We rent camera drones to film crews and flying schools, whose pilots fly far and land badly.
We need a long range FPV quadcopter on seven-inch propellers that our depots can keep in service.

1. Volume is 2,000 a year. It is a mid-priced product, but the parts that pilots break must be cheap to replace.
2. With propellers and antennas fitted, and no flight pack, it fits a case space of 450 x 400 x 175 mm.
3. It weighs at most 750 g without flight pack and action camera.
4. It carries a flight pack of up to 0.9 kg and an action camera of 0.16 kg.
5. It hovers for 30 minutes on an 8 Ah, 22.2 V pack, drawing 270 W, without the action camera.
6. At full throttle the propellers turn at 21,500 rpm. Burst thrust is at least four times the full take-off weight.
7. It works from -10 to 40 °C in dry weather, from grass and dusty ground.
8. It shares our stock: motors on four M3 screws on a 19 mm circle, propellers for 5 mm shafts, action camera mounts on a 32 mm square, XT60 pack plugs and 20 mm webbing straps.
9. It carries the video unit that pairs with our goggles (32.5 x 30.5 x 14.5 mm, four M1.6 on a 25.5 mm square), its two SMA antennas and its camera (20 mm wide, two M2 holes a side, 6.6 mm apart). The picture stays usable at 8 km over open ground.
10. The pilot sets the camera by hand, from level to at least 35° up, and it stays there.
11. A 20 x 20 x 7 mm satellite receiver, with a clear view of the sky, helps us find lost craft.
12. A broken arm or propeller changes with hand tools and no soldering.

The designer's answer:

**What the loads come to**

Taking 661 g for the craft, take-off mass is 0.661 + 0.9 + 0.16 = 1.72 kg, or 16.9 N. Four times that is 68 N, so each rotor must pull at least 17 N. I size for 24 N.

Without the action camera the craft weighs 15.3 N. Over four 178 mm discs (0.099 m²) the ideal hover power is about 120 W. At an assumed 45 % overall efficiency that is 270 W.

**Four discs and a body at one height**

| Choice | Alternative | Why it loses |
|---|---|---|
| Motors 229 mm apart across, 183 mm along | Square with the same 293 mm diagonal | Blade tips come within 15 mm of the midline, where the top plate is about 20 mm wide each side and as high as the blades |
| Each motor on a diagonal strut and a crossbar | One 10 x 7.5 mm arm | A 100 N knock from the front bends it to 78 x 95 / 125 = 59 MPa; in the triangle the strut carries 160 N along its length, 2 MPa |
| Separate struts and half crossbars | Frame in one sheet | One broken arm scraps the frame |
| Phenolic laminate | Carbon-fibre sheet | Stiffer, but dearer, and it conducts and screens antennas |

The wide layout leaves 5 mm between front and rear discs and about 4 mm from blade tip to top plate.

**A frame built as a sandwich**

From below come braces of 4 mm, struts and crossbars of 7.5 mm, a 2.5 mm bottom plate, 20 mm standoffs and a 2.5 mm top plate. The two stacked boards on grommets, with their nuts and screws, stand 19.5 mm high and set the bay. The front four standoffs form the 32 mm square for the action camera.

At full thrust, strut and crossbar together see 24 x 95 / (94 + 70) = 14 MPa where they leave the body. The laminate takes about 100 MPa in bending.

The braces work harder, because each arm's inner end pries on them. A crossbar's end presses with 24 x 93 x 0.43 / 12.6 = 76 N, 7.5 mm from its screw. That makes 76 x 7.5 / 26.7 = 21 MPa in the 10 mm wide end brace, and an upward load of about 110 N on each arm would reach the limit. Braces of 2.5 mm, like the plates, would see 76 x 7.5 / 10.4 = 55 MPa and reach it at about 45 N.

At the motor, strut and crossbar lock by a dovetail. Each takes two motor screws, and a joint plate ties them below. Where the screws pass the soft foot they tighten on 2 mm spacers, so the clamped stack is hard throughout.

**Turning seven inches at 21,500 rpm**

- **Torque:** 24 N needs about 480 W ideal. At an assumed 70 % rotor efficiency this is 680 W, or 0.30 N m. The motor gives 7.3 mN m/A x 42 A = 0.31 N m. So thin a margin rests on a guess: a thrust stand must prove it, or the pitch come down.
- **Speed:** at 1,300 rpm/V, 21,500 rpm takes 16.5 V and leaves 5.7 V for losses. The windings take 42 A x 0.08 ohm = 3.4 V of it, so at 168 A pack, leads and bridges may have 14 milliohm in all, still to be measured. No reducer is needed.
- **Hover:** 4.2 N a rotor needs about 0.05 N m, against 0.14 N m lasting (estimate).
- **Bearings:** two 685 bearings carry the shaft. Thrust passes from the shaft's lower screw through washer and O-ring to the lower bearing, which a shoulder in the base holds.
- **Magnets:** the steel ring is 1.4 mm thick behind them. The air gap is 0.2 mm.
- **Blades:** each pulls 0.0022 kg x 0.040 m x (2,251 rad/s)² = 450 N, about 15 MPa mean at the root. Its 8 N of thrust, 55 mm out, adds 8 x 55 / 20 = 22 MPa in bending. Polycarbonate yields near 62 MPa. The total of 37 MPa leaves out notch and fatigue; endurance runs at full speed must clear the root, or it must be thickened.

Diagonal rotors turn the same way, so the craft can yaw.

**A camera that tilts and stays**

Two cheeks stand in slots of both plates and are clamped between them. The camera turns on its lower screws; the upper ones run in curved slots that stop it at 0° and 40°. Silicone pads round the pivot, squeezed 0.25 mm, hold the angle.

**Materials and processes at 2,000 craft a year**

| Pieces | Material | Process | What it asks of the shape |
|---|---|---|---|
| Plates, braces, struts, crossbars, joint plates, cheeks | Phenolic laminate | Routed | Rounded inner corners, reliefs at tabs |
| Standoffs, cage bars | Aluminium 6061-T6 | Turned | Plain bar, tapped both ends |
| Motor base, bell | Aluminium 7075-T6 | Turned, milled, anodised | Round seats, few milled cuts |
| Flux ring | Mild steel S235 | Turned, broached | Straight ribs between magnets |
| Shaft | Stainless 420 | Turned, hardened, ground | Waist for the wheel's run-out |
| Laminations | Electrical steel | Stamped, 0.2 mm | One outline, 32 a motor |
| Propellers | PC | Injection moulded | Cored, drafted hub |
| Feet, action camera mount, GPS mount, receiver tray | TPU | Injection moulded | Open pockets |
| Camera dampers | Silicone | Moulded | Plug and pad in one |
| Lead covers | PC | Sawn profile | Constant section |
| Dipole holder | PA12 | Printed | Free form |
| Battery pad | Rubber | Die cut | Flat |
| Two boards | FR4 | Placed, reflowed | 30.5 mm hole square |

Video unit, camera, receivers, antennas, plug, bearings, magnets, wire, straps and screws are bought.

**Leads clear of the blades**

Three leads from each motor lie on the diagonal strut under a clear cover and enter the body beside the standoff. The two battery leads are tied to the receiver tray and again to the GPS mount, so a pull on the plug does not reach the board's solder. The GPS mount holds its receiver behind the deck, open to the sky. The video antennas stand 71 mm apart with their tops at 155 mm. A ten-wire harness joins the boards.

**Building and mending it**

The braces lie on the bench with their screws standing up as dowels. Struts, crossbars and the bottom plate, which already carries the video unit and receiver tray, drop over them, and the standoffs run down. Motors and feet follow, then receivers and boards, camera cage, top plate and antennas; propellers go on last.

To change a strut, peel off its lead cover, take out four motor screws and four centre brace screws, and drop it from below. A crossbar needs four motor screws and two brace screws.

**Check against the brief**

| Need | Verdict |
|---|---|
| 1. Mid price, cheap spares | Not costed; the arms are flat routed pieces, but craft and spares have yet to be priced |
| 2. Case space | Met: 407 x 361 x 155 mm |
| 3. 750 g | Met: 661 g |
| 4. Payload | To be tested; thrust and deck space allow it |
| 5. 30 minutes, 270 W | To be tested; 135 of 178 Wh by estimate. The action camera raises this to about 155 Wh |
| 6. Speed, four times weight | To be tested; 96 / 16.9 = 5.7 by estimate |
| 7. -10 to 40 °C, dust | To be tested |
| 8. Shared stock | Met: four M3 on 19 mm, 5 mm shafts, 32 mm square, XT60, 23 mm slots for 20 mm straps |
| 9. Video | Fits; 8 km to be tested |
| 10. Camera tilt | Range met, 0 to 40°; grip to be tested |
| 11. Satellite receiver | Fits; reception to be tested |
| 12. Repair | Met, but the front left crossbar carries the dipole's bonded holder and taped lead, which must come off first |

Weak spots, all to be settled before release but the last, which the brief allows:

- Four motors can draw 168 A through a 60 A plug. The flight controller cuts back after 5 s, so full thrust is for bursts only. Repeated bursts can still overheat the plug and drop the craft on people, so the controller also holds back the next burst for a set pause, until the plug has cooled. Before release, heating tests on worn plugs must set burst and pause.
- Hard landings can crack a brace, as worked out above, and an arm may then give way in flight and drop the craft on people. All three braces are 4 mm thick for this, which leaves about 1 mm between them and a flat floor. Before release, the landing load and the centre brace's stress must be worked out and drop tests passed, or the braces widened.
- The craft stands on its motor screw heads, 1.5 mm below the feet. The feet guard against side knocks and do not cushion a flat landing. Their soles must reach below the heads.
- The camera's hood meets a flat wall up to 1.5 mm before the cheeks do, and with the camera level its upper edge stands about 6 mm ahead of them. The cheeks must be extended past it.
- Windings and boards are open to grit and rain. For dusty ground the boards need a coating and the motors screened vents.
- A motor change still needs soldering.

design.py (build123d, millimetres) builds the pieces and their assembly, and ends with product, the parts list, where each made piece names the folder of its shop programs. Its other words: bodies: what moves as one, the first standing still; joins: how the copies of a body hold; joints: a tree, each at 0 in the pose drawn; holds_by: the pair that keeps a setting, or hand, or load; stops: copies that meet at the end of a range; cables: drawn only; order: each copy with the way it comes from, and how far; show: about six seconds of the product at work; yearly: how many are made in a year; spec: the ratings, loads, sizes and flows of such a product; drives: what moves each axis; tools: tool points with their payload; balances: it walks, flies, swims or balances; tolerances: datums, sizes and fits that matter, by piece. Part 1 of 2:

FILE: design.py
"""+x is its left side, the nose points to -y."""
import math
from functools import cache
from itertools import pairwise

from build123d import *


# ---- Layers of the frame, from the floor up
BUTTON_HEAD = 1.65
PLATE_T, BRACE_T, STRUT_T, STANDOFF_L = 2.5, 4, 7.5, 20  # the arms' inner ends pry on the braces
JOINT_PLATE_T, JOINT_PLATE_W, JOINT_PLATE_R = 1.5, 19.6, 3
SPACER_D, SPACER_L, SPACER_GRIP, TPU_SQUEEZE = 4.5, 2, 0.1, 0.15  # wherever an M3 screw passes through TPU, it tightens on a spacer
Z_FOOT = BUTTON_HEAD - TPU_SQUEEZE
Z_STRUT = BUTTON_HEAD + SPACER_L + JOINT_PLATE_T
Z_BRACE = Z_STRUT - BRACE_T
Z_DECK = Z_STRUT + STRUT_T
Z_BAY = Z_DECK + PLATE_T
Z_LID = Z_BAY + STANDOFF_L
Z_TOP = Z_LID + PLATE_T

# ---- Plan of the truss
MOTOR_X, MOTOR_Y = 114.5, 91.5
ARM_R = math.hypot(MOTOR_X, MOTOR_Y)
ARM_ANGLE = math.degrees(math.atan2(MOTOR_Y, MOTOR_X))
PAD_ANGLE = ARM_ANGLE / 2  # the motor pad halves the angle between strut and crossbar
ROOT_R = 45.4
ROOT_X, ROOT_Y = ROOT_R * MOTOR_X / ARM_R, ROOT_R * MOTOR_Y / ARM_R
POST_X, NOSE_Y = 16, -123.5  # with the front crossbar, the 32 x 32 action camera pattern
STRUT_W, CROSSBAR_W, CROSSBAR_END = 10, 7.5, 8.5
M3_HOLE, M2_HOLE, SINK_D = 3.2, 2.2, 6.8
WINDOW_R = 0.8  # corners of the routed windows
MOTOR_PCD = 19
STACK_PITCH, BAY_PITCH, SMALL_PITCH, BAY_Y = 30.5, 25.5, 20, 58.25
PRESS_NUT_D, PRESS_NUT_H = 4.2, 1.5
SLOT_L, SLOT_W, SLOT_X, STRAP_Y = 23, 2.5, 25.5, 38  # slots for 20 mm webbing
SMA_Y, SMA_HOLE, SMA_THREAD = -15.5, 6.5, 6.35  # SMA bulkhead jack, 1/4-36
SIDES = (1, -1)
CORNERS = [(1, -1), (-1, -1), (-1, 1), (1, 1)]  # front left, front right, rear right, rear left

# Outlines: the half on +x from nose to tail, as (x, y, corner radius).
DECK_EDGE = [(0, -130, 10), (9.5, -140.3, 1.5), (16.8, -137.5, 4), (21.5, -123.5, 8), (18, -108, 50), (21.2, -91.5, 12), (18.8, -62, 56), (29.5, -43.5, 25),
             (43.5, -29.5, 5.5), (26, 0, 35), (43.5, 29.5, 5.5), (29.5, 43.5, 25), (18.8, 62, 56), (21.5, 97, 5.5)]
DECK_WINDOWS = [[(4, -128), (4, -98), (11.7, -98), (10, -110), (10.6, -119.5)],
                *[[(x, end * y) for x, y in window] for end in SIDES for window in (
                    [(4.4, 68), (4.4, 85), (12.4, 85), (12.4, 76.5)], [(18.4, 45.7), (6.2, 58.3), (12.2, 64.8)], [(4.2, 45.3), (4.2, 13.6), (22, 28.7)])]]
TOP_EDGE = [(0, -120), (9.5, -120, 4), (9.5, -127.2, 1), (13.7, -127.2, 0.8), (13.7, -130.5, 0.8), (17.5, -130.5, 2), (21.7, -123.5, 6), (18, -107.5, 40), (21.3, -91.5, 12), (19.3, -73, 50), (31, -47, 60),
            (41.6, -30, 8), (39.2, -22, 6), (42.2, -15, 6), (29.5, 3, 28), (42.5, 30, 5), (32.8, 37, 8), (29.8, 50, 12), (19.5, 68, 40), (21.5, 97, 5.5)]
TOP_WINDOWS = [[(10.5, -87.5), (3.8, -81), (16.5, -63.5)], [(4, -67), (4, -41.5), (18, -52)], [(18.5, -46.5), (18.5, -25), (4.5, -35)], [(4, -29), (4, -6), (19, -18.5)],
               [(18.5, -12), (18.5, 10), (4.5, -1)], [(4, 5), (4, 20), (14, 12.5)], [(18.5, 16), (18.5, 34), (8, 46), (4, 41), (4, 26)],
               [(4, 56), (4, 68), (18, 52), (15, 44)], [(10.5, 87.5), (3.8, 81), (16.5, 63.5)]]
BRACE_EDGE = [(0, -6, 45), (37.5, -36.3, 5.3), (43.3, -28.2, 4.6), (24.5, 0, 33), (43.3, 28.2, 4.6), (37.5, 36.3, 5.3), (0, 6, 45)]
END_BRACE_W, END_BRACE_EYE = 10, 5.5

# Motor pad: u runs outward from the motor's axis, v toward the diagonal strut.
PRONG_R, FOOT_TIP_R, FOOT_NOTCH, FOOT_WAIST, FOOT_LOBE, FOOT_HEEL = 27, 4.3, 11.6, (-1.3, 10.3), 11.7, -12.3
FOOT_WALL, FOOT_H, FOOT_PLAY, FOOT_MOUTH = 1.5, 12, 0.1, [(-8, 8.2), (-14, 10.3)]
FOOT_CHAMFER, FOOT_STEP = 0.4, (-4.4, 10.7)  # inboard of this u the wall is only so high, and the motor's lobes pass over it
PRONG_SLOT = (13.5, 19, 2.4)  # from, to, width
# Strut and crossbar part along v = SPLIT_V: each has one prong and two motor screws
SPLIT_V, DOVETAIL, DOVETAIL_PLAY, ARM_CHAMFER = -0.65, [(1.2, 0, 1.2), (4, 4.2, 1.3)], 0.05, 0.3
STRUT_ROOT = [(70, -5), (43.5, -5, 2), (41, -3, 2), (34, -3, 1), (34, 3, 1), (49.5, 6.3, 10), (57, 5, 20), (70, 5)]  # along and across the strut
CROSSBAR_EYE = [(CROSSBAR_END, 3.7, 1), (16.5, 6.2, 5), (21, CROSSBAR_W / 2, 3)]
COVER_FROM, COVER_L, COVER_H, COVER_WALL = 63, 50, 4.5, 0.8
MOTOR_LEAD_D, MOTOR_LEAD_PITCH = 2.2, 2.35
SHRINK_AT, SHRINK_ANGLE, SHRINK_L, SHRINK_WALL = (121.5, 1.4), 10, 8, 0.25  # the sleeve on a motor's leads, along and across the strut

# ---- Motor 2806.5, 12 slots and 14 poles
BASE_D, BASE_T, NECK_D, TUBE_D, TUBE_FLAT, TUBE_TOP = 25.2, 4, 14.6, 13.4, 0.4, 16.8
SCALLOP_R, SCALLOP_AT = 6, 13.6
BEARING_D, BEARING_W, BEARING_FIT, SHOULDER_D = 11, 5, 0.01, 9.6  # bearing 685
BEARING_Z, SHIELD = (4, 12.3), (9.4, 0.3)
STATOR_D, STATOR_Z, SLOTS = 28, 8.9, 12
SHEET_T, SHEETS, STACK_L = 0.2, 32, 6.5  # with the bonding varnish between the sheets
EPOXY_T, EPOXY_R = 0.15, (7.4, 13.9)
TOOTH_W, YOKE_R, SHOE_R, SLOT_MOUTH, GLUE_GAP = 2.3, 8.2, 12.8, 1.5, 0.04
COIL_FROM, COIL_L, COIL_W, COIL_END = 9, 3.5, 4.2, 1.55
AIR_GAP, POLES, MAGNET_T, MAGNET_L, MAGNET_ARC = 0.2, 14, 0.9, 7.5, 20
RING_ID, RING_D, RING_L = STATOR_D + 2 * (AIR_GAP + MAGNET_T), 33, 7.7  # 1.4 of steel behind the magnets carries their flux at 1.7 T
RIB_H, SEAT_ARC, MAGNET_STOP_R = 0.3, MAGNET_ARC + 0.4, 14.4  # each magnet lies between two ribs of the ring, against the bell's shoulder
BELL_D, BELL_Z, BELL_LIP, BELL_SHOULDER, BELL_ROUND = 34.6, 8.2, (16.9, 10), 19.6, 4.2
BELL_CEILING, BELL_CEILING_R, HUB_D, HUB_FOOT, PROP_SEAT = 18.3, 13.4, 13, 21.2, 22
SEAT_RELIEF = (10.6, 0.5)  # the propeller bears on the rim of the hub, clear of its gate
SPOKES, SPOKE_W, VENT_FROM, VENT_TO, VENT_R = 12, 1.2, 7.6, 14.4, 1.1
SHAFT_D, SHAFT_TOP, COLLAR_D, SHAFT_FLANGE = 5, 37, 6.6, (8.8, 0.7)
JOURNAL_D = SHAFT_D - 0.01  # both bearings slide on the shaft under the O-ring's preload: they keep their radial play, and the bell draws off by hand
JOURNAL_TOP, UPPER_SEAT_Z = BEARING_Z[0] + BEARING_W + 0.5, BEARING_Z[1] - 0.5  # where the lower journal ends and the upper one begins
WAIST_D, WAIST_RAMP = 4.8, 0.4  # between the two: the grinding wheel's run-out, and the upper journal's lead-in
BELL_BORE, BELL_FIT = 6, 0.03  # wider than the M5 thread, which passes through it freely
SHAFT_THREAD_Z, SHAFT_TAP_L, SHAFT_DRILL_L, TIP_HOLE = 27, 5.5, 8, (2, 4)
CORD, CORD_SQUEEZE, WASHER_D, WASHER_T = 1.5, 0.4, 8, 0.5  # the narrowest bearings leave 0.15 of the O-ring's squeeze
SHAFT_END = BEARING_Z[0] - CORD + CORD_SQUEEZE

# ---- Propeller 7 x 4, three blades; rows: radius, leading edge, trailing edge, height of mid-chord, rise of the chord, thickness
PROP_HUB_D, PROP_HUB_H, PROP_BORE, BLADES = 13.4, 7, 5.1, 3
BLADE_WALL = 1  # the least wall that fills; the outer blade is no thinner
BLADE_NOSE, BLADE_TAIL = (0.15, 0.5), (0.35, 1)  # round nose and tapered trailing edge: thickness at the parting line, and the run to the least wall
HUB_DRAFT, HUB_POCKET = 1.5, (4.6, 1.8, 5)  # radius, diameter, depth; behind each blade, since the ring between the blades carries their pull
BLADE = [(3, 5.1, -5.1, 3.9, 2.2, 3.6), (16, 7.8, -6.8, 4.3, 6.4, 2.5), (28, 10.4, -8.2, 4.6, 7.8, 2), (40, 9.9, -8.5, 4.5, 7, 1.8), (52, 8.5, -8, 4.3, 5.2, 1.6),
         (64, 7, -7.2, 4, 3.6, 1.4), (76, 5.4, -6.1, 4, 2.4, 1.3), (84, 4, -5.2, 4, 1.8, 1.25), (88.8, 1.4, -4.4, 3.8, 1.1, 1.25)]
AIRFOIL = [(0.17, 0.8), (0.35, 1), (0.68, 0.62)]  # share of the chord, share of the thickness above the least wall
CAMBER = 0.035
PROP_ANGLES = (49, 12, 99, 79)
SPINS = (1, -1, 1, -1)

# ---- Camera cage; (y, z) in the side view
CHEEK_X, CHEEK_T = 11.25, 2
TAB_Y, TOP_TAB_Y, TAB_L, TAB_PLAY, TAB_LEAD = -131.7, -115.5, 6, 0.05, 0.4  # each cheek has a tab in either plate
CHEEK_NIP, TAB_PROUD = 0.04, 0.3  # the nose screws clamp the cheeks between the plates, and the TPU mount presses on their upper tabs
Z_SHOULDER = Z_LID + CHEEK_NIP
CHEEK_EDGE = [(TAB_Y - TAB_L / 2, Z_DECK, TAB_LEAD), (TAB_Y + TAB_L / 2, Z_DECK, TAB_LEAD), (TAB_Y + TAB_L / 2, Z_BAY), (-125.7, Z_BAY), (-125.7, 24, 4), (TOP_TAB_Y + TAB_L / 2, 33, 2),
              (TOP_TAB_Y + TAB_L / 2, Z_TOP + TAB_PROUD, TAB_LEAD), (TOP_TAB_Y - TAB_L / 2, Z_TOP + TAB_PROUD, TAB_LEAD), (TOP_TAB_Y - TAB_L / 2, Z_SHOULDER), (-128, Z_SHOULDER, 1),
              (-130.5, 38, 3), (-135.3, 47, 3.2), (-149.5, 40.8, 16), (-155.3, 27, 14), (-153, 17.4, 4), (-143.5, 17.4, 10), (-138.5, Z_BAY, 2), (TAB_Y - TAB_L / 2, Z_BAY)]
RELIEF_D = 1.6  # lets the cutter into square corners
BARS, BAR_D, BAR_TAP_L = [(-149.5, 20.4), (-137, 42.8)], 3.5, 5
PIVOT, CAMERA_HOLES, TILT, TILT_MOST = (-142.2, 27.4), 6.6, 34, 40
PLUG_AT, PLUG_D, PLUG_SLOT = (-133.8, 27), 9, (5, 1.2)
CAMERA_W, CAMERA_H, CAMERA_BACK, CAMERA_FRONT, LENS_D, HOOD_FROM, HOOD_TO = 20, 19.5, 8.4, 4.5, 15, 10, 12.8
DAMPER_T, DAMPER_PAD_D, DAMPER_SQUEEZE = 1, 8, 0.25  # only a pad round the pivot presses on the camera
DAMPER_EDGE = [(-146.5, 23, 3), (-128, 21, 4), (-128, 33, 4), (-137, 38, 4), (-146.5, 38, 3)]

# ---- Action camera mount: three fingers with 3.2 mm gaps and an M5 bolt, for an action camera's 3 mm fingers of radius 7.5
MOUNT_Y = (NOSE_Y - MOTOR_Y) / 2
MOUNT_T, PLINTH = SPACER_L + TPU_SQUEEZE, (27, 23, 1.4, 55)  # across, along, high, lean
FINGER_R, FINGER_Z, FINGER_T, FINGER_GAP, FINGER_FLOOR, FINGER_OUT, FINGER_HOLE = 6.5, 9.3, 3, 3.2, 1.5, 11, 5.3
NUT_TRAP, HEAD_SEAT, BOLT_L = (7.9, 3.5), (10, 1.5), 22
MOUNT_EDGE = [(0, -12.5), (9.5, -12.5, 2), (11.2, -21.3, 2.5), (23, -21.3, 5), (15.5, 0, 28), (23, 22.5, 5), (0, 16.5, 30)]
CONE_WASHER = (8, 6, 1.5)

# ---- Tail: satellite receiver in its mount; y from the rear standoffs, z from the bottom plate
STANDOFF_D, STANDOFF_TAP_L = 5, 9
SLEEVE_D, SLEEVE_H, GPS_MOUNT_W, GPS_W, GPS_H, GPS_Y, GPS_FLOOR = 8.4, 11.5, 22.6, 20, 7, 23.5, 6.5
GPS_MOUNT_SIDE = [(12, 0), (29.5, 0), (37.5, 9.4), (35.3, 13), (12, 13)]
GPS_ARM = [(14, 3.2), (18.3, 3.2), (11.3, 16), (9, 12.5)]
GPS_RELIEF, GPS_CHEEK, SLEEVE_FIT, POCKET_PLAY = 4.5, 2, 0.3, 0.2
GRIP_BAR, GRIP_Y, GRIP_H, GRIP_W, GRIP_X = [(9.5, -8.5, 2), (17, -3.4), (12.6, -1.5)], -5, 5, 13, 4.5  # the bar to which the battery leads are tied

# ---- Electronics
BOARD_T, GROMMET_D, GROMMET_HOLE, GROMMET_LIP = 1.6, 6, 4, 2.6
GROMMET_H = 2 * GROMMET_LIP + BOARD_T
Z_GROMMET = Z_BAY + PRESS_NUT_H
Z_ESC = Z_GROMMET + GROMMET_LIP
Z_FC = Z_ESC + GROMMET_H
ESC_W, ESC_L, ESC_TAB, FC_W, BOARD_R = 46, 44, (24, 6), 38, 3
PHASE_X, PHASE_Y = 20.8, (2, 6, 10)
BATTERY_PAD, CAPACITOR_PAD, CAPACITOR_HOLE = (7.7, 24), (2.5, 26), 1
ESC_PLUG_X = -5.5
FC_PLUGS = {"speed controller": (ESC_PLUG_X, -1), "video": (7, -1), "GPS": (-5, 1), "receiver": (5.5, 1)}  # x, and the edge that each faces
VIDEO_UNIT = (32.5, 30.5, 14.5)
TRAY_W, TRAY_T, SADDLE_Y, SADDLE_L, POCKET_Y, POCKET_H, TRAY_WALL = 31, 1.6, -10.5, 7, 6.5, 4.5, 1.4
TRAY_BOSS_D, TRAY_NUT, NUT_GRIP = 6.6, (4, 1.6), 0.1
CAPACITOR_D, CAPACITOR_L, CAPACITOR_Y, CAPACITOR_Z = 12.5, 20, 32, Z_BAY + 8.5
RECEIVER = (11, 14, 3.5)
SADDLE_W, LEAD_D, TIE_Y, TIE_W, TIE_T, TIE_PLAY = CAPACITOR_D + 0.5, 4, -9, 2.5, 1, 0.2
LEAD_X = (CAPACITOR_D + LEAD_D) / 2 + 0.05

# ---- Antennas, plug and battery deck
ANTENNA_TOP, ANTENNA_CAP, ANTENNA_STEM, ANTENNA_PLUG_Z = 155, (13, 13.5), 3.3, Z_TOP + 2.5
DIPOLE_AT, DIPOLE_ANGLE, DIPOLE_L, DIPOLE_D, DIPOLE_CAP = (91.2, -80.4, Z_DECK + 5.6), 39, 143, 1.4, (3.4, 11)
HOLDER_L, HOLDER_W, HOLDER_H, HOLDER_ARCH, HOLDER_GROOVE = 30, 5.5, 7, (-11.5, 9.5, 3), 3
HOLDER_SOLE, HOLDER_SOLE_X = (18, CROSSBAR_W - 0.5, 1.2), 85  # bonded along the crossbar
XT60, XT60_AT, XT60_PITCH = (15.5, 8, 16), (0, 102.2, 59.5), 7.2
SHEATH_H, SHEATH_WALL, SHEATH_HOLE = 5.5, 0.8, 4.2  # the plug's sheath shuts in both solder cups
LEAD_RADIUS, LEAD_SLEEVE = 12, (Z_LID - 1, 52, 0.6)  # the leads' bend behind the deck; their sleeve from, to, wall
BATTERY_PAD_SIZE, BATTERY_PAD_Y = (42, 104, 1.5), -6
PAD_WINDOWS = [[(15, -44), (15, -28), (6, -35.5)], [(5, -26), (5, -9), (17, -18)], [(17, 17), (17, 33), (9, 41), (5, 38), (5, 27)]]
PAD_CORNER, PAD_WINDOW_R = 2, 1.5
STRAP_W, STRAP_T, STRAP_RISE = 20, 1.2, 15
BUCKLE, BUCKLE_Z = (24, 6, 1.6), 6.5  # across, high, bar


# ======================================================================== shapes that the pieces share
UP = (Align.CENTER, Align.CENTER, Align.MIN)
DOWN = (Align.CENTER, Align.CENTER, Align.MAX)


def polar(radius, degrees):
    return radius * math.cos(math.radians(degrees)), radius * math.sin(math.radians(degrees))


def square(pitch, y=0):
    return [(a * pitch / 2, y + b * pitch / 2) for a, b in CORNERS]


def both_sides(half):
    """A whole outline from its half on +x."""
    return [*half, *[(-p[0], *p[1:]) for p in reversed(half) if p[0]]]


def rounded(points, radius=0):
    """A flat face through corners (x, y), each rounded by its own radius or by the common one."""
    corners = []
    for before, at, after in zip([points[-1], *points], points, [*points[1:], points[0]]):
        p, r = Vector(*at[:2]), at[2] if len(at) > 2 else radius
        a, b = (Vector(*before[:2]) - p).normalized(), (Vector(*after[:2]) - p).normalized()
        half = math.radians(a.get_angle(b)) / 2
        reach = r / math.tan(half)
        corners.append((p + a * reach, p + (a + b).normalized() * (r / math.sin(half) - r), p + b * reach) if r else (p,))
    edges = []
    for this, following in zip(corners, [*corners[1:], corners[0]]):
        edges += [Edge.make_three_point_arc(*this)] if len(this) == 3 else []
        edges.append(Edge.make_line(this[-1], following[0]))
    face = Face(Wire(edges))
    return face if face.normal_at().Z > 0 else -face


def turned(profile):
    """A half section (radius, z) in the XZ plane, to be revolved about Z."""
    return Plane.XZ * rounded(profile)


def hexagon(across_flats, z=0):
    with BuildSketch(Plane.XY.offset(z)) as sketch:
        RegularPolygon(across_flats / 2, 6, major_radius=False)
    return sketch.sketch


MOTOR_HOLES = [polar(MOTOR_PCD / 2, 45 + 90 * k) for k in range(4)]
ROOT_POSTS = [(a * ROOT_X, b * ROOT_Y) for a, b in CORNERS]
BAR_POSTS = [(a * POST_X, b * MOTOR_Y) for a, b in CORNERS]
NOSE_POSTS = [(a * POST_X, NOSE_Y) for a in SIDES]
POSTS = ROOT_POSTS + BAR_POSTS + NOSE_POSTS
SUNK_POSTS, MOUNT_POSTS = ROOT_POSTS + BAR_POSTS[2:], BAR_POSTS[:2] + NOSE_POSTS


def tab_slots(y):
    """Two close slots for the cheeks' tabs, with reliefs in their long sides."""
    wide, long = CHEEK_T + TAB_PLAY, TAB_L + TAB_PLAY
    with BuildSketch() as slots:
        with Locations(*[(side * (CHEEK_X + CHEEK_T / 2), y) for side in SIDES]):
            Rectangle(wide, long)
            with GridLocations(0, long - RELIEF_D, 1, 2):
                SlotCenterToCenter(wide, RELIEF_D)
    return slots.sketch


def make_bottom_plate():
    with BuildPart() as plate:
        with BuildSketch():
            add(rounded(both_sides(DECK_EDGE)))
            for window in DECK_WINDOWS:
                for side in SIDES:
                    add(rounded([(side * x, y) for x, y in window], WINDOW_R), mode=Mode.SUBTRACT)
            with Locations(*[(side * SLOT_X, 0) for side in SIDES]):
                SlotOverall(SLOT_L, SLOT_W, rotation=90, mode=Mode.SUBTRACT)
            add(tab_slots(TAB_Y), mode=Mode.SUBTRACT)
        extrude(amount=PLATE_T)
        with Locations(*POSTS, *square(STACK_PITCH, BAY_Y), *square(STACK_PITCH, -BAY_Y)):
            Hole(M3_HOLE / 2)
        with Locations(*square(STACK_PITCH)):
            Hole(PRESS_NUT_D / 2)
        with Locations(*[p for y in (BAY_Y, -BAY_Y) for p in square(BAY_PITCH, y) + square(SMALL_PITCH, y)], *square(SMALL_PITCH)):
            Hole(M2_HOLE / 2)
    return plate.part


def make_top_plate():
    with BuildPart() as plate:
        with BuildSketch():
            add(rounded(both_sides(TOP_EDGE)))
            for window in TOP_WINDOWS:
                for side in SIDES:
                    add(rounded([(side * x, y) for x, y in window], WINDOW_R), mode=Mode.SUBTRACT)
            with GridLocations(2 * SLOT_X, STRAP_Y, 2, 3):
                SlotOverall(SLOT_L, SLOT_W, rotation=90, mode=Mode.SUBTRACT)
            add(tab_slots(TOP_TAB_Y), mode=Mode.SUBTRACT)
        extrude(amount=PLATE_T)
        with Locations(*MOUNT_POSTS):
            Hole(M3_HOLE / 2)
        with Locations(*[(side * ROOT_X, SMA_Y) for side in SIDES]):
            Hole(SMA_HOLE / 2)
        with Locations(*[(*p, PLATE_T) for p in SUNK_POSTS]):
            CounterSinkHole(M3_HOLE / 2, SINK_D / 2, counter_sink_angle=90)
    return plate.part


def make_centre_brace():
    with BuildPart() as brace:
        with BuildSketch():
            add(rounded(both_sides(BRACE_EDGE)))
            with Locations(*[(side * SLOT_X, 0) for side in SIDES]):
                SlotOverall(SLOT_L, SLOT_W, rotation=90, mode=Mode.SUBTRACT)
        extrude(amount=BRACE_T)
        with Locations(*[(*p, BRACE_T) for p in ROOT_POSTS]):
            CounterSinkHole(M3_HOLE / 2, SINK_D / 2, counter_sink_angle=90)
    return brace.part


def make_end_brace():
    with BuildPart() as brace:
        with BuildSketch() as plan:
            Rectangle(2 * POST_X, END_BRACE_W)
            with GridLocations(2 * POST_X, 0, 2, 1):
                Circle(END_BRACE_EYE)
            fillet(plan.vertices().filter_by_position(Axis.X, -POST_X, POST_X).filter_by(lambda v: abs(v.Y) > 1), 10)
        extrude(amount=BRACE_T)
        with Locations(*[(side * POST_X, 0, BRACE_T) for side in SIDES]):
            CounterSinkHole(M3_HOLE / 2, SINK_D / 2, counter_sink_angle=90)
    return brace.part


def pad_outline(inset):
    """The two-pronged outline of a guard foot, drawn in by inset; x runs outward from the motor's axis."""
    centre, tip_r = Vector(*polar(PRONG_R, 45)), FOOT_TIP_R - inset

    def flank(start, hand):
        way = centre - Vector(*start)
        along = way.normalized().rotate(Axis.Z, hand * math.degrees(math.asin(FOOT_TIP_R / way.length)))
        return centre + along.rotate(Axis.Z, hand * 90) * tip_r, along

    def meet(line, other):
        (p, a), (q, b) = line, other
        point = p + a * ((q - p).cross(b).Z / a.cross(b).Z)
        return point.X, point.Y

    inner, outer = flank((FOOT_NOTCH, 0), -1), flank(FOOT_WAIST, 1)
    axis, lobe = (Vector(), Vector(1, 0)), (Vector(0, FOOT_LOBE - inset), Vector(1, 0))
    half = [(*meet(inner, axis), 0.6 + inset), (*meet(inner, outer), tip_r), (*meet(outer, lobe), 3 + inset), (FOOT_HEEL + inset, FOOT_LOBE - inset, 4 - inset)]
    return rounded([*half, *[(u, -v, r) for u, v, r in reversed(half[1:])]])


@cache
def arm_outline():
    """Diagonal strut, crossbar and motor pad as they lie together, about the motor's axis."""
    reach = STRUT_ROOT[0][0]
    eye = [(x - MOTOR_X, y, r) for x, y, r in CROSSBAR_EYE]
    with BuildSketch() as arm:
        add(pad_outline(FOOT_WALL + FOOT_PLAY))
        add(rounded([(0, -STRUT_W / 2), *[(s - ARM_R, *rest) for s, *rest in STRUT_ROOT if s < reach], (0, STRUT_W / 2)]).rotate(Axis.Z, -PAD_ANGLE))
        add(rounded([(0, -CROSSBAR_W / 2), *[(x, -y, r) for x, y, r in reversed(eye)], *eye, (0, CROSSBAR_W / 2)]).rotate(Axis.Z, PAD_ANGLE))
        fillet([v for v in arm.vertices() if -14 < v.X < -12 and abs(v.Y) < 2], 1.1)
        fillet([v for v in arm.vertices() if -11.5 < v.X < -10 and -8.2 < v.Y < -7], 1.5)
    return arm.sketch


def crossbar_side():
    """All that belongs to the crossbar: its length, its half of the pad, and the dovetail that locks into the strut's half."""
    knob = [*DOVETAIL, *[(-u, v, r) for u, v, r in reversed(DOVETAIL)]]
    return rounded([(ARM_R, SPLIT_V), *[(u, SPLIT_V + v, r) for u, v, r in knob], (-ARM_R, SPLIT_V), (-ARM_R, -ARM_R), (ARM_R, -ARM_R)])


def truss_member(outline, hand, root):
    """hand: the side of the pad that it has; root: the place of its screw in the body."""
    start, end, wide = PRONG_SLOT
    with BuildPart() as member:
        extrude(outline, STRUT_T)
        chamfer(member.faces().sort_by(Axis.Z)[-1].edges(), ARM_CHAMFER)
        with BuildSketch():
            with PolarLocations((start + end) / 2, 1, hand * 45):
                SlotOverall(end - start, wide)
        extrude(amount=STRUT_T, mode=Mode.SUBTRACT)
        with Locations(*[p for p in MOTOR_HOLES if hand * p[1] > 0], root):
            Hole(M3_HOLE / 2)
    return member.part


def make_diagonal_strut():
    socket = Face(crossbar_side().outer_wire().offset_2d(DOVETAIL_PLAY, Kind.INTERSECTION))
    return truss_member(arm_outline() - socket, 1, polar(ARM_R - ROOT_R, 180 - PAD_ANGLE))


def make_crossbar():
    return truss_member(arm_outline() & crossbar_side(), -1, polar(MOTOR_X - POST_X, 180 + PAD_ANGLE))


def make_joint_plate():
    with BuildPart() as plate:
        with BuildSketch():
            RectangleRounded(JOINT_PLATE_W, JOINT_PLATE_W, JOINT_PLATE_R)
        extrude(amount=JOINT_PLATE_T)
        with Locations(*MOTOR_HOLES):
            Hole(M3_HOLE / 2)
    return plate.part


def tilt_slot(width):
    """The curved way of the camera's upper screw; its ends are the stops of the tilt."""
    with BuildSketch() as slot:
        with BuildLine(mode=Mode.PRIVATE) as way:
            CenterArc(PIVOT, CAMERA_HOLES, 90 - TILT_MOST, TILT_MOST)
        SlotArc(way.edge(), width)
    return slot.sketch


def make_camera_cheek():
    """Drawn flat: x is the craft's y, y its z."""
    with BuildPart() as cheek:
        with BuildSketch():
            add(rounded(CHEEK_EDGE))
            with Locations(*[(TAB_Y + end * (TAB_L + RELIEF_D) / 2, Z_BAY) for end in SIDES], (TOP_TAB_Y - (TAB_L + RELIEF_D) / 2, Z_SHOULDER)):
                Circle(RELIEF_D / 2, mode=Mode.SUBTRACT)  # reliefs at the roots of the tabs
            with Locations(PLUG_AT):
                Circle(PLUG_D / 2, mode=Mode.SUBTRACT)
            add(tilt_slot(M2_HOLE), mode=Mode.SUBTRACT)
        extrude(amount=CHEEK_T)
        with Locations(PIVOT, *BARS):
            Hole(M2_HOLE / 2)
    return cheek.part


# ======================================================================== turned frame parts
def tapped_post(d, length, thread, depth):
    """A bar with a thread in each end, on a hole that is drilled through."""
    core = thread - {2: 0.4, 3: 0.5}[thread]
    with BuildPart() as post:
        Cylinder(d / 2, length, align=UP)
        chamfer(post.edges().filter_by(GeomType.CIRCLE), 0.2)
        Hole(core / 2)
        with Locations((0, 0, depth / 2), (0, 0, length - depth / 2)):
            Cylinder(thread / 2, depth, mode=Mode.SUBTRACT)
    return post.part


def make_standoff():
    return tapped_post(STANDOFF_D, STANDOFF_L, 3, STANDOFF_TAP_L)


def make_cage_bar():
    return tapped_post(BAR_D, 2 * CHEEK_X, 2, BAR_TAP_L)


# ======================================================================== soft and plastic parts
def make_guard_foot():
    sole, (step_u, step_z) = Z_STRUT - Z_FOOT, FOOT_STEP
    with BuildPart() as foot:
        extrude(pad_outline(0), FOOT_H)
        chamfer(foot.faces().sort_by(Axis.Z)[0].edges(), FOOT_CHAMFER)
        extrude(Pos(0, 0, sole) * pad_outline(FOOT_WALL), FOOT_H, mode=Mode.SUBTRACT)
        extrude(Pos(0, 0, sole) * rounded([*FOOT_MOUTH, *[(u, -v) for u, v in reversed(FOOT_MOUTH)]]), FOOT_H, mode=Mode.SUBTRACT)  # the struts' way in
        with Locations((step_u, 0, step_z)):
            Box(BASE_D, BASE_D, FOOT_H, align=(Align.MAX, Align.CENTER, Align.MIN), mode=Mode.SUBTRACT)
        with BuildSketch(Plane.XY.offset(sole)):
            RectangleRounded(JOINT_PLATE_W + 0.3, JOINT_PLATE_W + 0.3, JOINT_PLATE_R)
        extrude(amount=-JOINT_PLATE_T, mode=Mode.SUBTRACT)
        with Locations(*MOTOR_HOLES):
            Hole((SPACER_D - SPACER_GRIP) / 2)
    return foot.part


def make_action_camera_mount():
    across, along, high, lean = PLINTH
    with BuildPart() as mount:
        extrude(rounded(both_sides(MOUNT_EDGE)), MOUNT_T)
        with BuildSketch(Plane.XY.offset(MOUNT_T)):
            RectangleRounded(across, along, 3)
        extrude(amount=high, taper=lean)
        with BuildSketch(Plane.YZ):
            with Locations((0, FINGER_Z)):
                Circle(FINGER_R)
                Rectangle(2 * FINGER_R, FINGER_Z, align=(Align.CENTER, Align.MAX))
        extrude(amount=FINGER_OUT, both=True)
        with Locations(*[(side * (FINGER_T + FINGER_GAP) / 2, 0, FINGER_FLOOR) for side in SIDES]):
            Box(FINGER_GAP, 2 * FINGER_R + 3, 20, align=UP, mode=Mode.SUBTRACT)
        with Locations(Location((FINGER_OUT, 0, FINGER_Z), (0, 90, 0))):
            CounterBoreHole(FINGER_HOLE / 2, HEAD_SEAT[0] / 2, HEAD_SEAT[1], 2 * FINGER_OUT)
        extrude(Plane.YZ.offset(-FINGER_OUT) * Pos(0, FINGER_Z) * hexagon(NUT_TRAP[0]), NUT_TRAP[1], mode=Mode.SUBTRACT)
        with Locations(*square(2 * POST_X)):
            Hole((SPACER_D - SPACER_GRIP) / 2)
    return mount.part


def tie_way(wide, high):
    """A tunnel under a seat of this width, and a slot up either side of it, for a cable tie."""
    with BuildPart() as way:
        Box(wide, TIE_W + 2 * TIE_PLAY, TIE_T + TIE_PLAY, align=UP)
        with GridLocations(wide + TIE_W, 0, 2, 1):
            Box(TIE_W, TIE_W + 2 * TIE_PLAY, high, align=UP)
    return way.part


def make_gps_mount():
    with BuildPart() as mount:
        extrude(Plane.YZ * rounded(GPS_MOUNT_SIDE), GPS_MOUNT_W / 2, both=True)
        with BuildSketch():
            for side in SIDES:
                add(rounded([(side * x, y) for x, y in GPS_ARM]))
            with GridLocations(2 * POST_X, 0, 2, 1):
                Circle(SLEEVE_D / 2)
                Circle((STANDOFF_D - SLEEVE_FIT) / 2, mode=Mode.SUBTRACT)
        extrude(amount=SLEEVE_H)
        extrude(rounded(both_sides(GRIP_BAR)), GRIP_H)
        add(Pos(0, GRIP_Y) * tie_way(GRIP_W, GRIP_H), mode=Mode.SUBTRACT)
        with Locations((0, GPS_Y, GPS_FLOOR)):
            Box(GPS_W + POCKET_PLAY, GPS_W + POCKET_PLAY, 10, align=UP, mode=Mode.SUBTRACT)
            Box(6, GPS_W, 10, align=(Align.CENTER, Align.MAX, Align.MIN), mode=Mode.SUBTRACT)  # way for the leads
        with Locations((0, GPS_Y, 0)):
            Box(GPS_MOUNT_W - 2 * GPS_CHEEK, 30, GPS_RELIEF, align=UP, mode=Mode.SUBTRACT)
    return mount.part


def make_receiver_tray():
    """Carries the control receiver and the capacitor on the rear hole pattern"""
    axis = CAPACITOR_Z - Z_BAY
    with BuildPart() as tray:
        with BuildSketch():
            RectangleRounded(TRAY_W, TRAY_W, 2.7)
            with GridLocations(TRAY_W, 0, 2, 1):
                SlotOverall(18, 12, rotation=90, mode=Mode.SUBTRACT)
        extrude(amount=TRAY_T)
        with Locations((0, SADDLE_Y)):
            Box(SADDLE_W, SADDLE_L, axis - 2.5, align=UP)
        with Locations(Location((0, SADDLE_Y, axis), (90, 0, 0))):
            Cylinder(CAPACITOR_D / 2, SADDLE_L, mode=Mode.SUBTRACT)
        add(Pos(0, TIE_Y) * tie_way(SADDLE_W, TRAY_T), mode=Mode.SUBTRACT)
        with Locations((0, POCKET_Y, TRAY_T)):
            Box(RECEIVER[0] + 2 * TRAY_WALL, RECEIVER[1] + 2 * TRAY_WALL, POCKET_H - TRAY_T, align=UP)
            Box(RECEIVER[0] + POCKET_PLAY, RECEIVER[1] + POCKET_PLAY, POCKET_H, align=UP, mode=Mode.SUBTRACT)
        with Locations(*square(BAY_PITCH)):
            Cylinder(TRAY_BOSS_D / 2, TRAY_T + TRAY_NUT[1], align=UP)
            Hole(M2_HOLE / 2)
        with BuildSketch(Plane.XY.offset(TRAY_T)):
            with Locations(*square(BAY_PITCH)):
                RegularPolygon((TRAY_NUT[0] - NUT_GRIP) / 2, 6, major_radius=False)
        extrude(amount=TRAY_NUT[1], mode=Mode.SUBTRACT)  # traps for the nuts
    return tray.part


def camera_damper(hand):
    """A silicone sheet between camera and cheek, with a plug that stands in the cheek; x is the craft's y, y its z."""
    with BuildPart() as damper:
        with BuildSketch():
            add(rounded(DAMPER_EDGE))
            add(tilt_slot(M2_HOLE), mode=Mode.SUBTRACT)
        extrude(amount=-hand * DAMPER_T)
        with BuildSketch():
            with Locations(PIVOT):
                Circle(DAMPER_PAD_D / 2)
        extrude(amount=-hand * (CHEEK_X - CAMERA_W / 2 + DAMPER_SQUEEZE))
        with Locations(PIVOT):
            Hole(M2_HOLE / 2)
        with BuildSketch():
            with Locations(PLUG_AT):
                Circle(PLUG_D / 2)
                SlotOverall(*PLUG_SLOT, rotation=-TILT, mode=Mode.SUBTRACT)
        extrude(amount=hand * CHEEK_T)
    return damper.part


def make_left_camera_damper():
    return camera_damper(1)


def make_right_camera_damper():
    return camera_damper(-1)


def cover_section():
    """Outer and inner corners of the lead cover's channel, across and up."""
    w, h, t = STRUT_W / 2, COVER_H, COVER_WALL
    half = [(w - t, 0), (w, 0), (w, h - 1.5), (w - 1.5, h)]
    return [*half, *[(-y, z) for y, z in reversed(half)], (t - w, h - 1.8), (1.8 - w, h - t), (w - 1.8, h - t), (w - t, h - 1.8)]


def make_lead_cover():
    with BuildPart() as cover:
        with BuildSketch(Plane.YZ):
            add(rounded(cover_section()))
        extrude(amount=COVER_L)
    return cover.part


def make_dipole_holder():
    start, end, high = HOLDER_ARCH
    with BuildPart() as holder:
        with BuildSketch():
            RectangleRounded(HOLDER_L, HOLDER_W, 1)
        extrude(amount=HOLDER_H)
        with Locations((start, 0, 0)):
            Box(end - start, HOLDER_W, high, align=(Align.MIN, Align.CENTER, Align.MIN), mode=Mode.SUBTRACT)  # the motor leads pass under it
        with Locations(Rot(0, 0, -DIPOLE_ANGLE) * Pos(HOLDER_SOLE_X - DIPOLE_AT[0], -MOTOR_Y - DIPOLE_AT[1])):
            Box(*HOLDER_SOLE, align=UP)
        with BuildSketch(Plane.YZ):
            with Locations((0, DIPOLE_AT[2] - Z_DECK + HOLDER_GROOVE + 0.1)):
                SlotCenterToCenter(2 * HOLDER_GROOVE, HOLDER_GROOVE + 0.3, rotation=90)
        extrude(amount=HOLDER_L, both=True, mode=Mode.SUBTRACT)
    return holder.part


def make_battery_pad():
    with BuildPart() as pad:
        with BuildSketch():
            with Locations((0, BATTERY_PAD_Y)):
                RectangleRounded(*BATTERY_PAD_SIZE[:2], PAD_CORNER)
            for window in PAD_WINDOWS:
                for side in SIDES:
                    add(rounded([(side * x, y) for x, y in window], PAD_WINDOW_R), mode=Mode.SUBTRACT)
        extrude(amount=BATTERY_PAD_SIZE[2])
    return pad.part


# ======================================================================== motor
def make_motor_base():
    seat, (lower, upper) = (BEARING_D - BEARING_FIT) / 2, BEARING_Z
    with BuildPart() as base:
        revolve(turned([(seat + 0.3, 0), (BASE_D / 2, 0), (BASE_D / 2, BASE_T), (NECK_D / 2, BASE_T), (NECK_D / 2, STATOR_Z), (TUBE_D / 2, STATOR_Z),
                        (TUBE_D / 2, TUBE_TOP - 0.3), (TUBE_D / 2 - 0.3, TUBE_TOP), (seat + 0.3, TUBE_TOP), (seat, TUBE_TOP - 0.3), (seat, upper), (SHOULDER_D / 2, upper),
                        (SHOULDER_D / 2, lower + BEARING_W), (seat, lower + BEARING_W), (seat, 0.3)]), Axis.Z)
        with Locations((TUBE_D / 2 - TUBE_FLAT, 0, STATOR_Z)):
            Box(TUBE_D, TUBE_D, TUBE_TOP, align=(Align.MIN, Align.CENTER, Align.MIN), mode=Mode.SUBTRACT)  # the flat that clocks the stator
        with PolarLocations(SCALLOP_AT, 4):
            Hole(SCALLOP_R)
        with Locations(*MOTOR_HOLES):
            Hole(1.5)  # M3
    return base.part


def stator_slot():
    """The corners of one slot of the stator, which lies on +x between two teeth."""
    flank = [Vector(t, -TOOTH_W / 2).rotate(Axis.Z, 180 / SLOTS) for t in (YOKE_R, SHOE_R)]
    half = [*[(p.X, p.Y, 0.3) for p in flank], (SHOE_R + 0.45, SLOT_MOUTH / 2, 0.25), (STATOR_D / 2 + 0.6, SLOT_MOUTH / 2, 0.25)]
    return [*half, *[(x, -y, r) for x, y, r in reversed(half)]]


def make_lamination():
    with BuildPart() as sheet:
        with BuildSketch(mode=Mode.PRIVATE) as bore:
            Circle((TUBE_D + GLUE_GAP) / 2)
            split(bisect_by=Plane.YZ.offset((TUBE_D + GLUE_GAP) / 2 - TUBE_FLAT), keep=Keep.BOTTOM)
        with BuildSketch():
            Circle(STATOR_D / 2)
            add(bore.sketch, mode=Mode.SUBTRACT)
            with PolarLocations(0, SLOTS):
                add(rounded(stator_slot()), mode=Mode.SUBTRACT)
        extrude(amount=SHEET_T)
    return sheet.part


def make_stator_insulation():
    """The epoxy on both ends of the bonded stack and in its slots, about the middle of the stack."""
    slot = rounded(stator_slot())
    with BuildPart() as coat:
        for opening, high, mode in ((Face(slot.outer_wire().offset_2d(-EPOXY_T)), STACK_L / 2 + EPOXY_T, Mode.ADD), (slot, STACK_L / 2, Mode.SUBTRACT)):
            with BuildSketch():
                Circle(EPOXY_R[1])
                Circle(EPOXY_R[0], mode=Mode.SUBTRACT)
                with PolarLocations(0, SLOTS):
                    add(opening, mode=Mode.SUBTRACT)
            extrude(amount=high, both=True, mode=mode)
    return coat.part


def make_winding():
    """Twelve coils and the ring of wires that links them, about the middle of the stack."""
    with BuildPart() as coil:
        with BuildSketch(Plane.YZ.offset(COIL_FROM)):
            RectangleRounded(COIL_W, STACK_L + 2 * COIL_END, COIL_END)
            Rectangle(TOOTH_W + 2 * EPOXY_T + GLUE_GAP, STACK_L + 2 * EPOXY_T + GLUE_GAP, mode=Mode.SUBTRACT)
        extrude(amount=COIL_L)
    with BuildPart() as winding:
        with PolarLocations(0, SLOTS, 180 / SLOTS):
            add(coil.part)
        with BuildSketch(Plane.XY.offset(-STACK_L / 2 - COIL_END + 0.3)):
            Circle(COIL_FROM + 1)
            Circle(COIL_FROM + 0.2, mode=Mode.SUBTRACT)
        extrude(amount=-0.9)
    return winding.part


def bell_outside():
    """The bell's outer line from its lip to its hub, as (radius, z, corner radius)."""
    return [(BELL_LIP[0], BELL_Z), (BELL_D / 2, BELL_LIP[1]), (BELL_D / 2, BELL_SHOULDER, BELL_ROUND), (HUB_D / 2, HUB_FOOT), (HUB_D / 2, PROP_SEAT)]


def bell_vent():
    flank = [Vector(t, -SPOKE_W / 2).rotate(Axis.Z, 180 / SPOKES) for t in (VENT_FROM, VENT_TO)]
    return rounded([*[(p.X, p.Y) for p in flank], *[(p.X, -p.Y) for p in reversed(flank)]], VENT_R)


def make_bell():
    bore, seat = BELL_BORE / 2, (RING_D + GLUE_GAP) / 2
    with BuildPart() as bell:
        revolve(turned([*bell_outside(), (bore, PROP_SEAT), (bore, BELL_CEILING + 0.3), (bore + 0.3, BELL_CEILING), (BELL_CEILING_R, BELL_CEILING),
                        (MAGNET_STOP_R, BELL_Z + RING_L), (seat, BELL_Z + RING_L), (seat, BELL_Z)]), Axis.Z)
        with BuildSketch(Plane.XY.offset(PROP_SEAT)):
            with PolarLocations(0, SPOKES):
                add(bell_vent())
        extrude(amount=BELL_Z + RING_L - PROP_SEAT, mode=Mode.SUBTRACT)
        with Locations((0, 0, PROP_SEAT)):
            Hole(SEAT_RELIEF[0] / 2, SEAT_RELIEF[1])
    return bell.part


def make_flux_ring():
    with BuildPart() as ring:
        Cylinder(RING_D / 2, RING_L, align=UP)
        chamfer(ring.edges().filter_by(GeomType.CIRCLE), 0.3)
        Hole(RING_ID / 2 - RIB_H)
        with BuildPart(mode=Mode.PRIVATE) as seat:
            with BuildSketch(Plane.XZ.rotated((0, 0, -SEAT_ARC / 2))):
                Rectangle(RING_ID / 2, RING_L, align=(Align.MIN, Align.MIN))
            revolve(axis=Axis.Z, revolution_arc=SEAT_ARC)
        with PolarLocations(0, POLES):
            add(seat.part, mode=Mode.SUBTRACT)
    return ring.part


def make_magnet():
    with BuildPart() as magnet:
        with BuildSketch(Plane.XZ):
            with Locations((STATOR_D / 2 + AIR_GAP, 0)):
                Rectangle(MAGNET_T - GLUE_GAP / 2, MAGNET_L, align=(Align.MIN, Align.CENTER))
        revolve(axis=Axis.Z, revolution_arc=MAGNET_ARC)
    return magnet.part


def make_motor_shaft():
    r, collar, seat, seat_top = SHAFT_D / 2, BEARING_Z[1] + BEARING_W, (BELL_BORE + BELL_FIT) / 2, PROP_SEAT - SEAT_RELIEF[1]
    journal, waist = JOURNAL_D / 2, WAIST_D / 2
    flange, flange_z, tip, tip_z = SHAFT_FLANGE[0] / 2, BELL_CEILING - SHAFT_FLANGE[1], TIP_HOLE[0] / 2, SHAFT_TOP - TIP_HOLE[1]
    with BuildPart() as shaft:
        revolve(turned([(1.5, SHAFT_END), (journal - 0.3, SHAFT_END), (journal, SHAFT_END + 0.3), (journal, JOURNAL_TOP), (waist, JOURNAL_TOP + WAIST_RAMP), (waist, UPPER_SEAT_Z - WAIST_RAMP),
                        (journal, UPPER_SEAT_Z), (journal, collar), (COLLAR_D / 2, collar), (COLLAR_D / 2, flange_z), (flange, flange_z), (flange, BELL_CEILING),
                        (seat, BELL_CEILING), (seat, seat_top - 0.2), (seat - 0.2, seat_top), (r, seat_top), (r, SHAFT_TOP - 0.6), (r - 0.6, SHAFT_TOP), (tip, SHAFT_TOP), (tip, tip_z),
                        (0, tip_z - 0.6), (0, SHAFT_END + SHAFT_DRILL_L + 0.75), (1.25, SHAFT_END + SHAFT_DRILL_L), (1.25, SHAFT_END + SHAFT_TAP_L), (1.5, SHAFT_END + SHAFT_TAP_L)]), Axis.Z)
    return shaft.part


# ======================================================================== propellers
def blade_curve(row, hand, side):
    """From leading to trailing edge of a blade's section: its upper face (side 1), camber line (0) or lower face (-1)."""
    (radius, lead, trail, middle, rise, thick), (nose, nose_run), (tail, tail_run) = row, BLADE_NOSE, BLADE_TAIL
    chord = lead - trail
    stations = [(0, nose), (nose_run / chord, max(BLADE_WALL, 0.55 * thick)), *[(s, BLADE_WALL + (thick - BLADE_WALL) * t) for s, t in AIRFOIL], (1 - tail_run / chord, BLADE_WALL), (1, tail)]
    points = [Vector(radius, hand * (lead - chord * s), middle + rise * (0.5 - s) + CAMBER * chord * 4 * s * (1 - s) + side * t / 2) for s, t in stations]
    return Edge.make_spline(points, parameters=[s ** (0.6 if side else 1) for s, _ in stations])


def propeller(hand):
    """hand 1 lifts when it turns anticlockwise, seen from above."""
    sections = []
    for row in BLADE:
        upper, lower = blade_curve(row, hand, 1), blade_curve(row, hand, -1)
        sections.append(Wire([upper, Edge.make_line(upper @ 1, lower @ 1), lower, Edge.make_line(lower @ 0, upper @ 0)]))
    blade, lean, (radius, wide, deep) = Solid.make_loft(sections), PROP_HUB_H * math.tan(math.radians(HUB_DRAFT)), HUB_POCKET
    with BuildPart() as prop:
        Cone(PROP_HUB_D / 2, PROP_HUB_D / 2 - lean, PROP_HUB_H, align=UP)
        with PolarLocations(0, BLADES):
            add(blade)
        Cone(PROP_BORE / 2, PROP_BORE / 2 + lean / 2, PROP_HUB_H, align=UP, mode=Mode.SUBTRACT)
        with BuildSketch(Plane.XY.offset(PROP_HUB_H)):
            with PolarLocations(radius, BLADES):
                Circle(wide / 2)
        extrude(amount=-deep, taper=HUB_DRAFT, mode=Mode.SUBTRACT)
    return prop.part


def make_propeller_ccw():
    return propeller(1)


def make_propeller_cw():
    return propeller(-1)


# ======================================================================== boards, bare
def make_speed_controller():
    with BuildPart() as board:
        with BuildSketch() as plan:
            RectangleRounded(ESC_W, ESC_L, BOARD_R)
            with Locations((0, ESC_L / 2)):
                Rectangle(*ESC_TAB, align=(Align.CENTER, Align.MIN))  # tab for the battery leads
            fillet([v for v in plan.vertices() if abs(abs(v.X) - ESC_TAB[0] / 2) < 0.01], 1.5)
        extrude(amount=BOARD_T)
        with Locations(*square(STACK_PITCH)):
            Hole(GROMMET_HOLE / 2)
        with Locations(*[(side * CAPACITOR_PAD[0], CAPACITOR_PAD[1]) for side in SIDES]):
            Hole(CAPACITOR_HOLE / 2)
    return board.part


def make_flight_controller():
    with BuildPart() as board:
        with BuildSketch():
            RectangleRounded(FC_W, FC_W, BOARD_R)
        extrude(amount=BOARD_T)
        with Locations(*square(STACK_PITCH)):
            Hole(GROMMET_HOLE / 2)
    return board.part

# ======================================================================== bought parts
def button_screw(d, length):
    head, high, key = {1.6: (3.2, 1.1, 0.9), 2: (3.5, 1.3, 1.3), 3: (5.7, BUTTON_HEAD, 2), 5: (9.5, 2.75, 3)}[d]
    with BuildPart() as screw:
        with BuildSketch(Plane.XZ):
            with BuildLine():
                Polyline((key * 0.65, high), (0, high), (0, -length), (d / 2, -length), (d / 2, 0), (head / 2, 0), (head / 2, 0.25))
                RadiusArc((head / 2, 0.25), (key * 0.65, high), -head / 2)
            make_face()
        revolve(axis=Axis.Z)
        extrude(hexagon(key, high), -high * 0.65, mode=Mode.SUBTRACT)
    return screw.part


def countersunk_screw(length):
    with BuildPart() as screw:
        revolve(turned([(0, 0), (0, -length), (1.5, -length), (1.5, -1.86), (3.36, 0)]), Axis.Z)
        extrude(hexagon(2), -1.1, mode=Mode.SUBTRACT)
    return screw.part


def hex_nut(d, across_flats, high):
    with BuildPart() as nut:
        extrude(hexagon(across_flats), high)
        Hole(d / 2)
    return nut.part


def ring(outer, inner, high):
    with BuildPart() as part:
        Cylinder(outer / 2, high, align=UP)
        Hole(inner / 2)
    return part.part


def make_bearing_outer_ring():
    """With its two shields, which lie below its faces."""
    with BuildPart() as outer:
        add(ring(BEARING_D, 7.1, BEARING_W))
        with Locations((0, 0, 0), (0, 0, BEARING_W - SHIELD[1])):
            Cylinder(SHIELD[0] / 2, SHIELD[1], align=UP, mode=Mode.SUBTRACT)
    return outer.part


def flat_sleeve(span, d, wall, length):
    """Shrunk on leads of diameter d that lie side by side along x."""
    with BuildPart() as sleeve:
        with BuildSketch():
            SlotCenterToCenter(span, d + 2 * wall)
            SlotCenterToCenter(span, d, mode=Mode.SUBTRACT)
        extrude(amount=length)
    return sleeve.part


def make_propeller_nut():
    with BuildPart() as nut:
        extrude(hexagon(8), 4.5)
        revolve(turned([(0, 0), (5.7, 0), (5.7, 0.8), (3.8, 1.6), (3.8, 6, 0.8), (0, 6)]), Axis.Z)
        Hole(SHAFT_D / 2)
    return nut.part


def make_lock_nut():
    with BuildPart() as nut:
        extrude(hexagon(5.5), 2.4)
        revolve(turned([(0, 0), (2.6, 0), (2.6, 4, 0.6), (0, 4)]), Axis.Z)
        Hole(1.5)
    return nut.part


def make_press_nut():
    with BuildPart() as nut:
        Cylinder(3.15, PRESS_NUT_H, align=UP)
        Cylinder(PRESS_NUT_D / 2, 0.9, align=DOWN)
        Hole(1.5)
    return nut.part


def make_bevelled_washer():
    foot, top, high = CONE_WASHER
    with BuildPart() as washer:
        revolve(turned([(M3_HOLE / 2, 0), (foot / 2, 0), (foot / 2, 0.4), (top / 2, high), (M3_HOLE / 2, high)]), Axis.Z)
    return washer.part


def make_o_ring():
    with BuildPart() as seal:
        Torus((SHAFT_D + CORD) / 2, CORD / 2)
    return seal.part


def make_grommet():
    lip, waist = GROMMET_D / 2, GROMMET_HOLE / 2
    with BuildPart() as grommet:
        revolve(turned([(1.5, 0), (lip, 0, 0.6), (lip, GROMMET_LIP), (waist, GROMMET_LIP), (waist, GROMMET_LIP + BOARD_T), (lip, GROMMET_LIP + BOARD_T), (lip, GROMMET_H, 0.6), (1.5, GROMMET_H)]), Axis.Z)
    return grommet.part


def make_camera():
    """Looks along -y; the origin lies on the axis of the lower pair of screws."""
    mid = CAMERA_HOLES / 2
    face = Plane.XZ.shift_origin((0, 0, mid))
    with BuildPart() as camera:
        with BuildSketch(face.offset(-CAMERA_BACK)):
            RectangleRounded(CAMERA_W, CAMERA_H, 2)
        extrude(amount=CAMERA_BACK + CAMERA_FRONT)
        with BuildSketch(face):
            Circle(LENS_D / 2)
        extrude(amount=HOOD_FROM)
        with BuildSketch(face.offset(HOOD_FROM)) as hood:
            Rectangle(CAMERA_W - 1, CAMERA_H - 2)
            chamfer(hood.vertices(), 4.8)
        extrude(amount=HOOD_TO - HOOD_FROM)
        with BuildSketch(face.offset(HOOD_TO)):
            Circle(LENS_D / 2)
        extrude(amount=-2, mode=Mode.SUBTRACT)
        with Locations((0, 7 - HOOD_TO + 0.2, mid)):
            Sphere(7)  # front glass
        with Locations(*[Location((side * CAMERA_W / 2, 0, z), (0, side * 90, 0)) for side in SIDES for z in (0, CAMERA_HOLES)]):
            Cylinder(1, 3.5, align=DOWN, mode=Mode.SUBTRACT)
    return camera.part


def make_video_unit():
    wide, long, high = VIDEO_UNIT
    with BuildPart() as unit:
        with BuildSketch():
            RectangleRounded(wide, long, 2.5)
        extrude(amount=high)
        with Locations((0, 0, high)):
            with GridLocations(2.4, 0, 9, 1):
                Box(1.2, long - 8, 1, align=DOWN, mode=Mode.SUBTRACT)  # cooling ribs
        with Locations(*[(side * wide / 2, 0, high / 2 + n * 2.4) for side in SIDES for n in (-1, 0, 1)]):
            Box(1.2, long - 10, 1.2, mode=Mode.SUBTRACT)  # grooves in the sides
        with Locations(*square(BAY_PITCH)):
            Cylinder(0.8, 4.5, align=UP, mode=Mode.SUBTRACT)  # M1.6
    return unit.part


def make_sma_jack():
    """The flange bears on the underside of the top plate, at z = 0."""
    with BuildPart() as jack:
        extrude(hexagon(8), -2)
        Cylinder(SMA_THREAD / 2, 9.5, align=UP)
        Cylinder(1.6, 6, align=DOWN)
    return jack.part


def make_video_antenna():
    (cap, cap_h), top, stem = ANTENNA_CAP, ANTENNA_TOP - ANTENNA_PLUG_Z, ANTENNA_STEM / 2
    with BuildPart() as antenna:
        extrude(hexagon(8), 6.5)
        revolve(turned([(0, 1), (3, 1), (3, 10), (2.5, 10), (2.5, 20), (stem, 21), (stem, top - cap_h), (cap / 2, top - cap_h, 1), (cap / 2 - 0.7, top, 1.5), (0, top)]), Axis.Z)
        Cylinder(SMA_THREAD / 2, Z_LID + 9.5 - ANTENNA_PLUG_Z, align=UP, mode=Mode.SUBTRACT)
    return antenna.part


def make_dipole():
    end, (cap, cap_l), wire, sleeve = DIPOLE_L / 2, DIPOLE_CAP, DIPOLE_D / 2, HOLDER_GROOVE / 2
    half = [(HOLDER_L / 2, sleeve), (HOLDER_L / 2, wire), (end - cap_l, wire), (end - cap_l, cap / 2, 0.4), (end, cap / 2, 1.2), (end, 0)]
    with BuildPart() as dipole:
        revolve(rounded(both_sides(half)), Axis.X)
    return dipole.part


def make_battery_plug():
    """XT60H, male: two 4 mm pins 7.2 apart in a keyed shroud. Its sheath goes on the leads first, and clips over the solder cups below."""
    wide, deep, high = XT60
    with BuildPart() as plug:
        with BuildSketch() as plan:
            Rectangle(wide, deep)
            chamfer(plan.vertices().group_by(Axis.X)[0], 2.4)
        extrude(amount=high)
        with BuildSketch(Plane.XY.offset(high)):
            offset(plan.sketch, -0.8, kind=Kind.INTERSECTION)
        extrude(amount=-8, mode=Mode.SUBTRACT)
        extrude(plan.sketch, -SHEATH_H)
        with BuildSketch():
            offset(plan.sketch, -SHEATH_WALL, kind=Kind.INTERSECTION)
        extrude(amount=SHEATH_WALL - SHEATH_H, mode=Mode.SUBTRACT)
        with GridLocations(XT60_PITCH, 0, 2, 1):
            Cylinder(SHEATH_HOLE / 2, SHEATH_H, align=DOWN, mode=Mode.SUBTRACT)
            Cylinder(1.9, high - 1, align=UP)
            Cylinder(2.3, 4, align=DOWN)
    return plug.part


def make_capacitor():
    """Lies along y; its legs reach forward and down into the speed controller's pads."""
    x, pad = CAPACITOR_PAD[0], (CAPACITOR_PAD[1] - CAPACITOR_Y, Z_ESC - 1 - CAPACITOR_Z)
    with BuildPart() as capacitor:
        Cylinder(CAPACITOR_D / 2, CAPACITOR_L, rotation=(-90, 0, 0), align=UP)
        fillet(capacitor.edges().filter_by(GeomType.CIRCLE), 0.8)
        for side in SIDES:
            with BuildLine() as leg:
                FilletPolyline((side * x, 0.5, 0), (side * x, pad[0], 0), (side * x, *pad), radius=1.5)
            with BuildSketch(Plane(leg.line @ 0, z_dir=leg.line % 0)):
                Circle(0.4)
            sweep()
    return capacitor.part


def cable_tie(wide, lead_x, axis, can=0):
    """Through the tunnel under a seat of this width, and round both battery leads and a can between them; z from the bottom plate."""
    heel = 0.1

    def loop(grow):
        with BuildSketch() as outline:
            with BuildLine():
                if can:
                    CenterArc((0, axis), can / 2 + grow, 0, 180)
                for side in SIDES:
                    CenterArc((side * lead_x, axis), LEAD_D / 2 + grow, 90 - side * 90 - 95, 190)
                    CenterArc((side * wide / 2, TIE_T + TIE_PLAY + heel), 2 * heel + grow, 180, 180)
            make_hull()
        return Plane.XZ * outline.sketch

    with BuildPart() as tie:
        with Locations((-lead_x - LEAD_D / 2 - 0.3, 0, axis + 0.5)):
            Box(3.5, 4.5, 4.5, align=(Align.MAX, Align.CENTER, Align.CENTER))  # head
        extrude(loop(TIE_T), TIE_W / 2, both=True)
        extrude(loop(0.02), TIE_W / 2, both=True, mode=Mode.SUBTRACT)
    return tie.part


def make_control_receiver():
    with BuildPart() as receiver:
        Box(*RECEIVER, align=UP)
        fillet(receiver.edges().filter_by(Axis.Y), 0.8)
    return receiver.part


def make_gps_receiver():
    with BuildPart() as receiver:
        Box(GPS_W, GPS_W, 3, align=UP)
        with BuildSketch(Plane.XY.offset(3)):
            RectangleRounded(GPS_W - 2, GPS_W - 2, 1.5)  # patch antenna
        extrude(amount=GPS_H - 3)
    return receiver.part
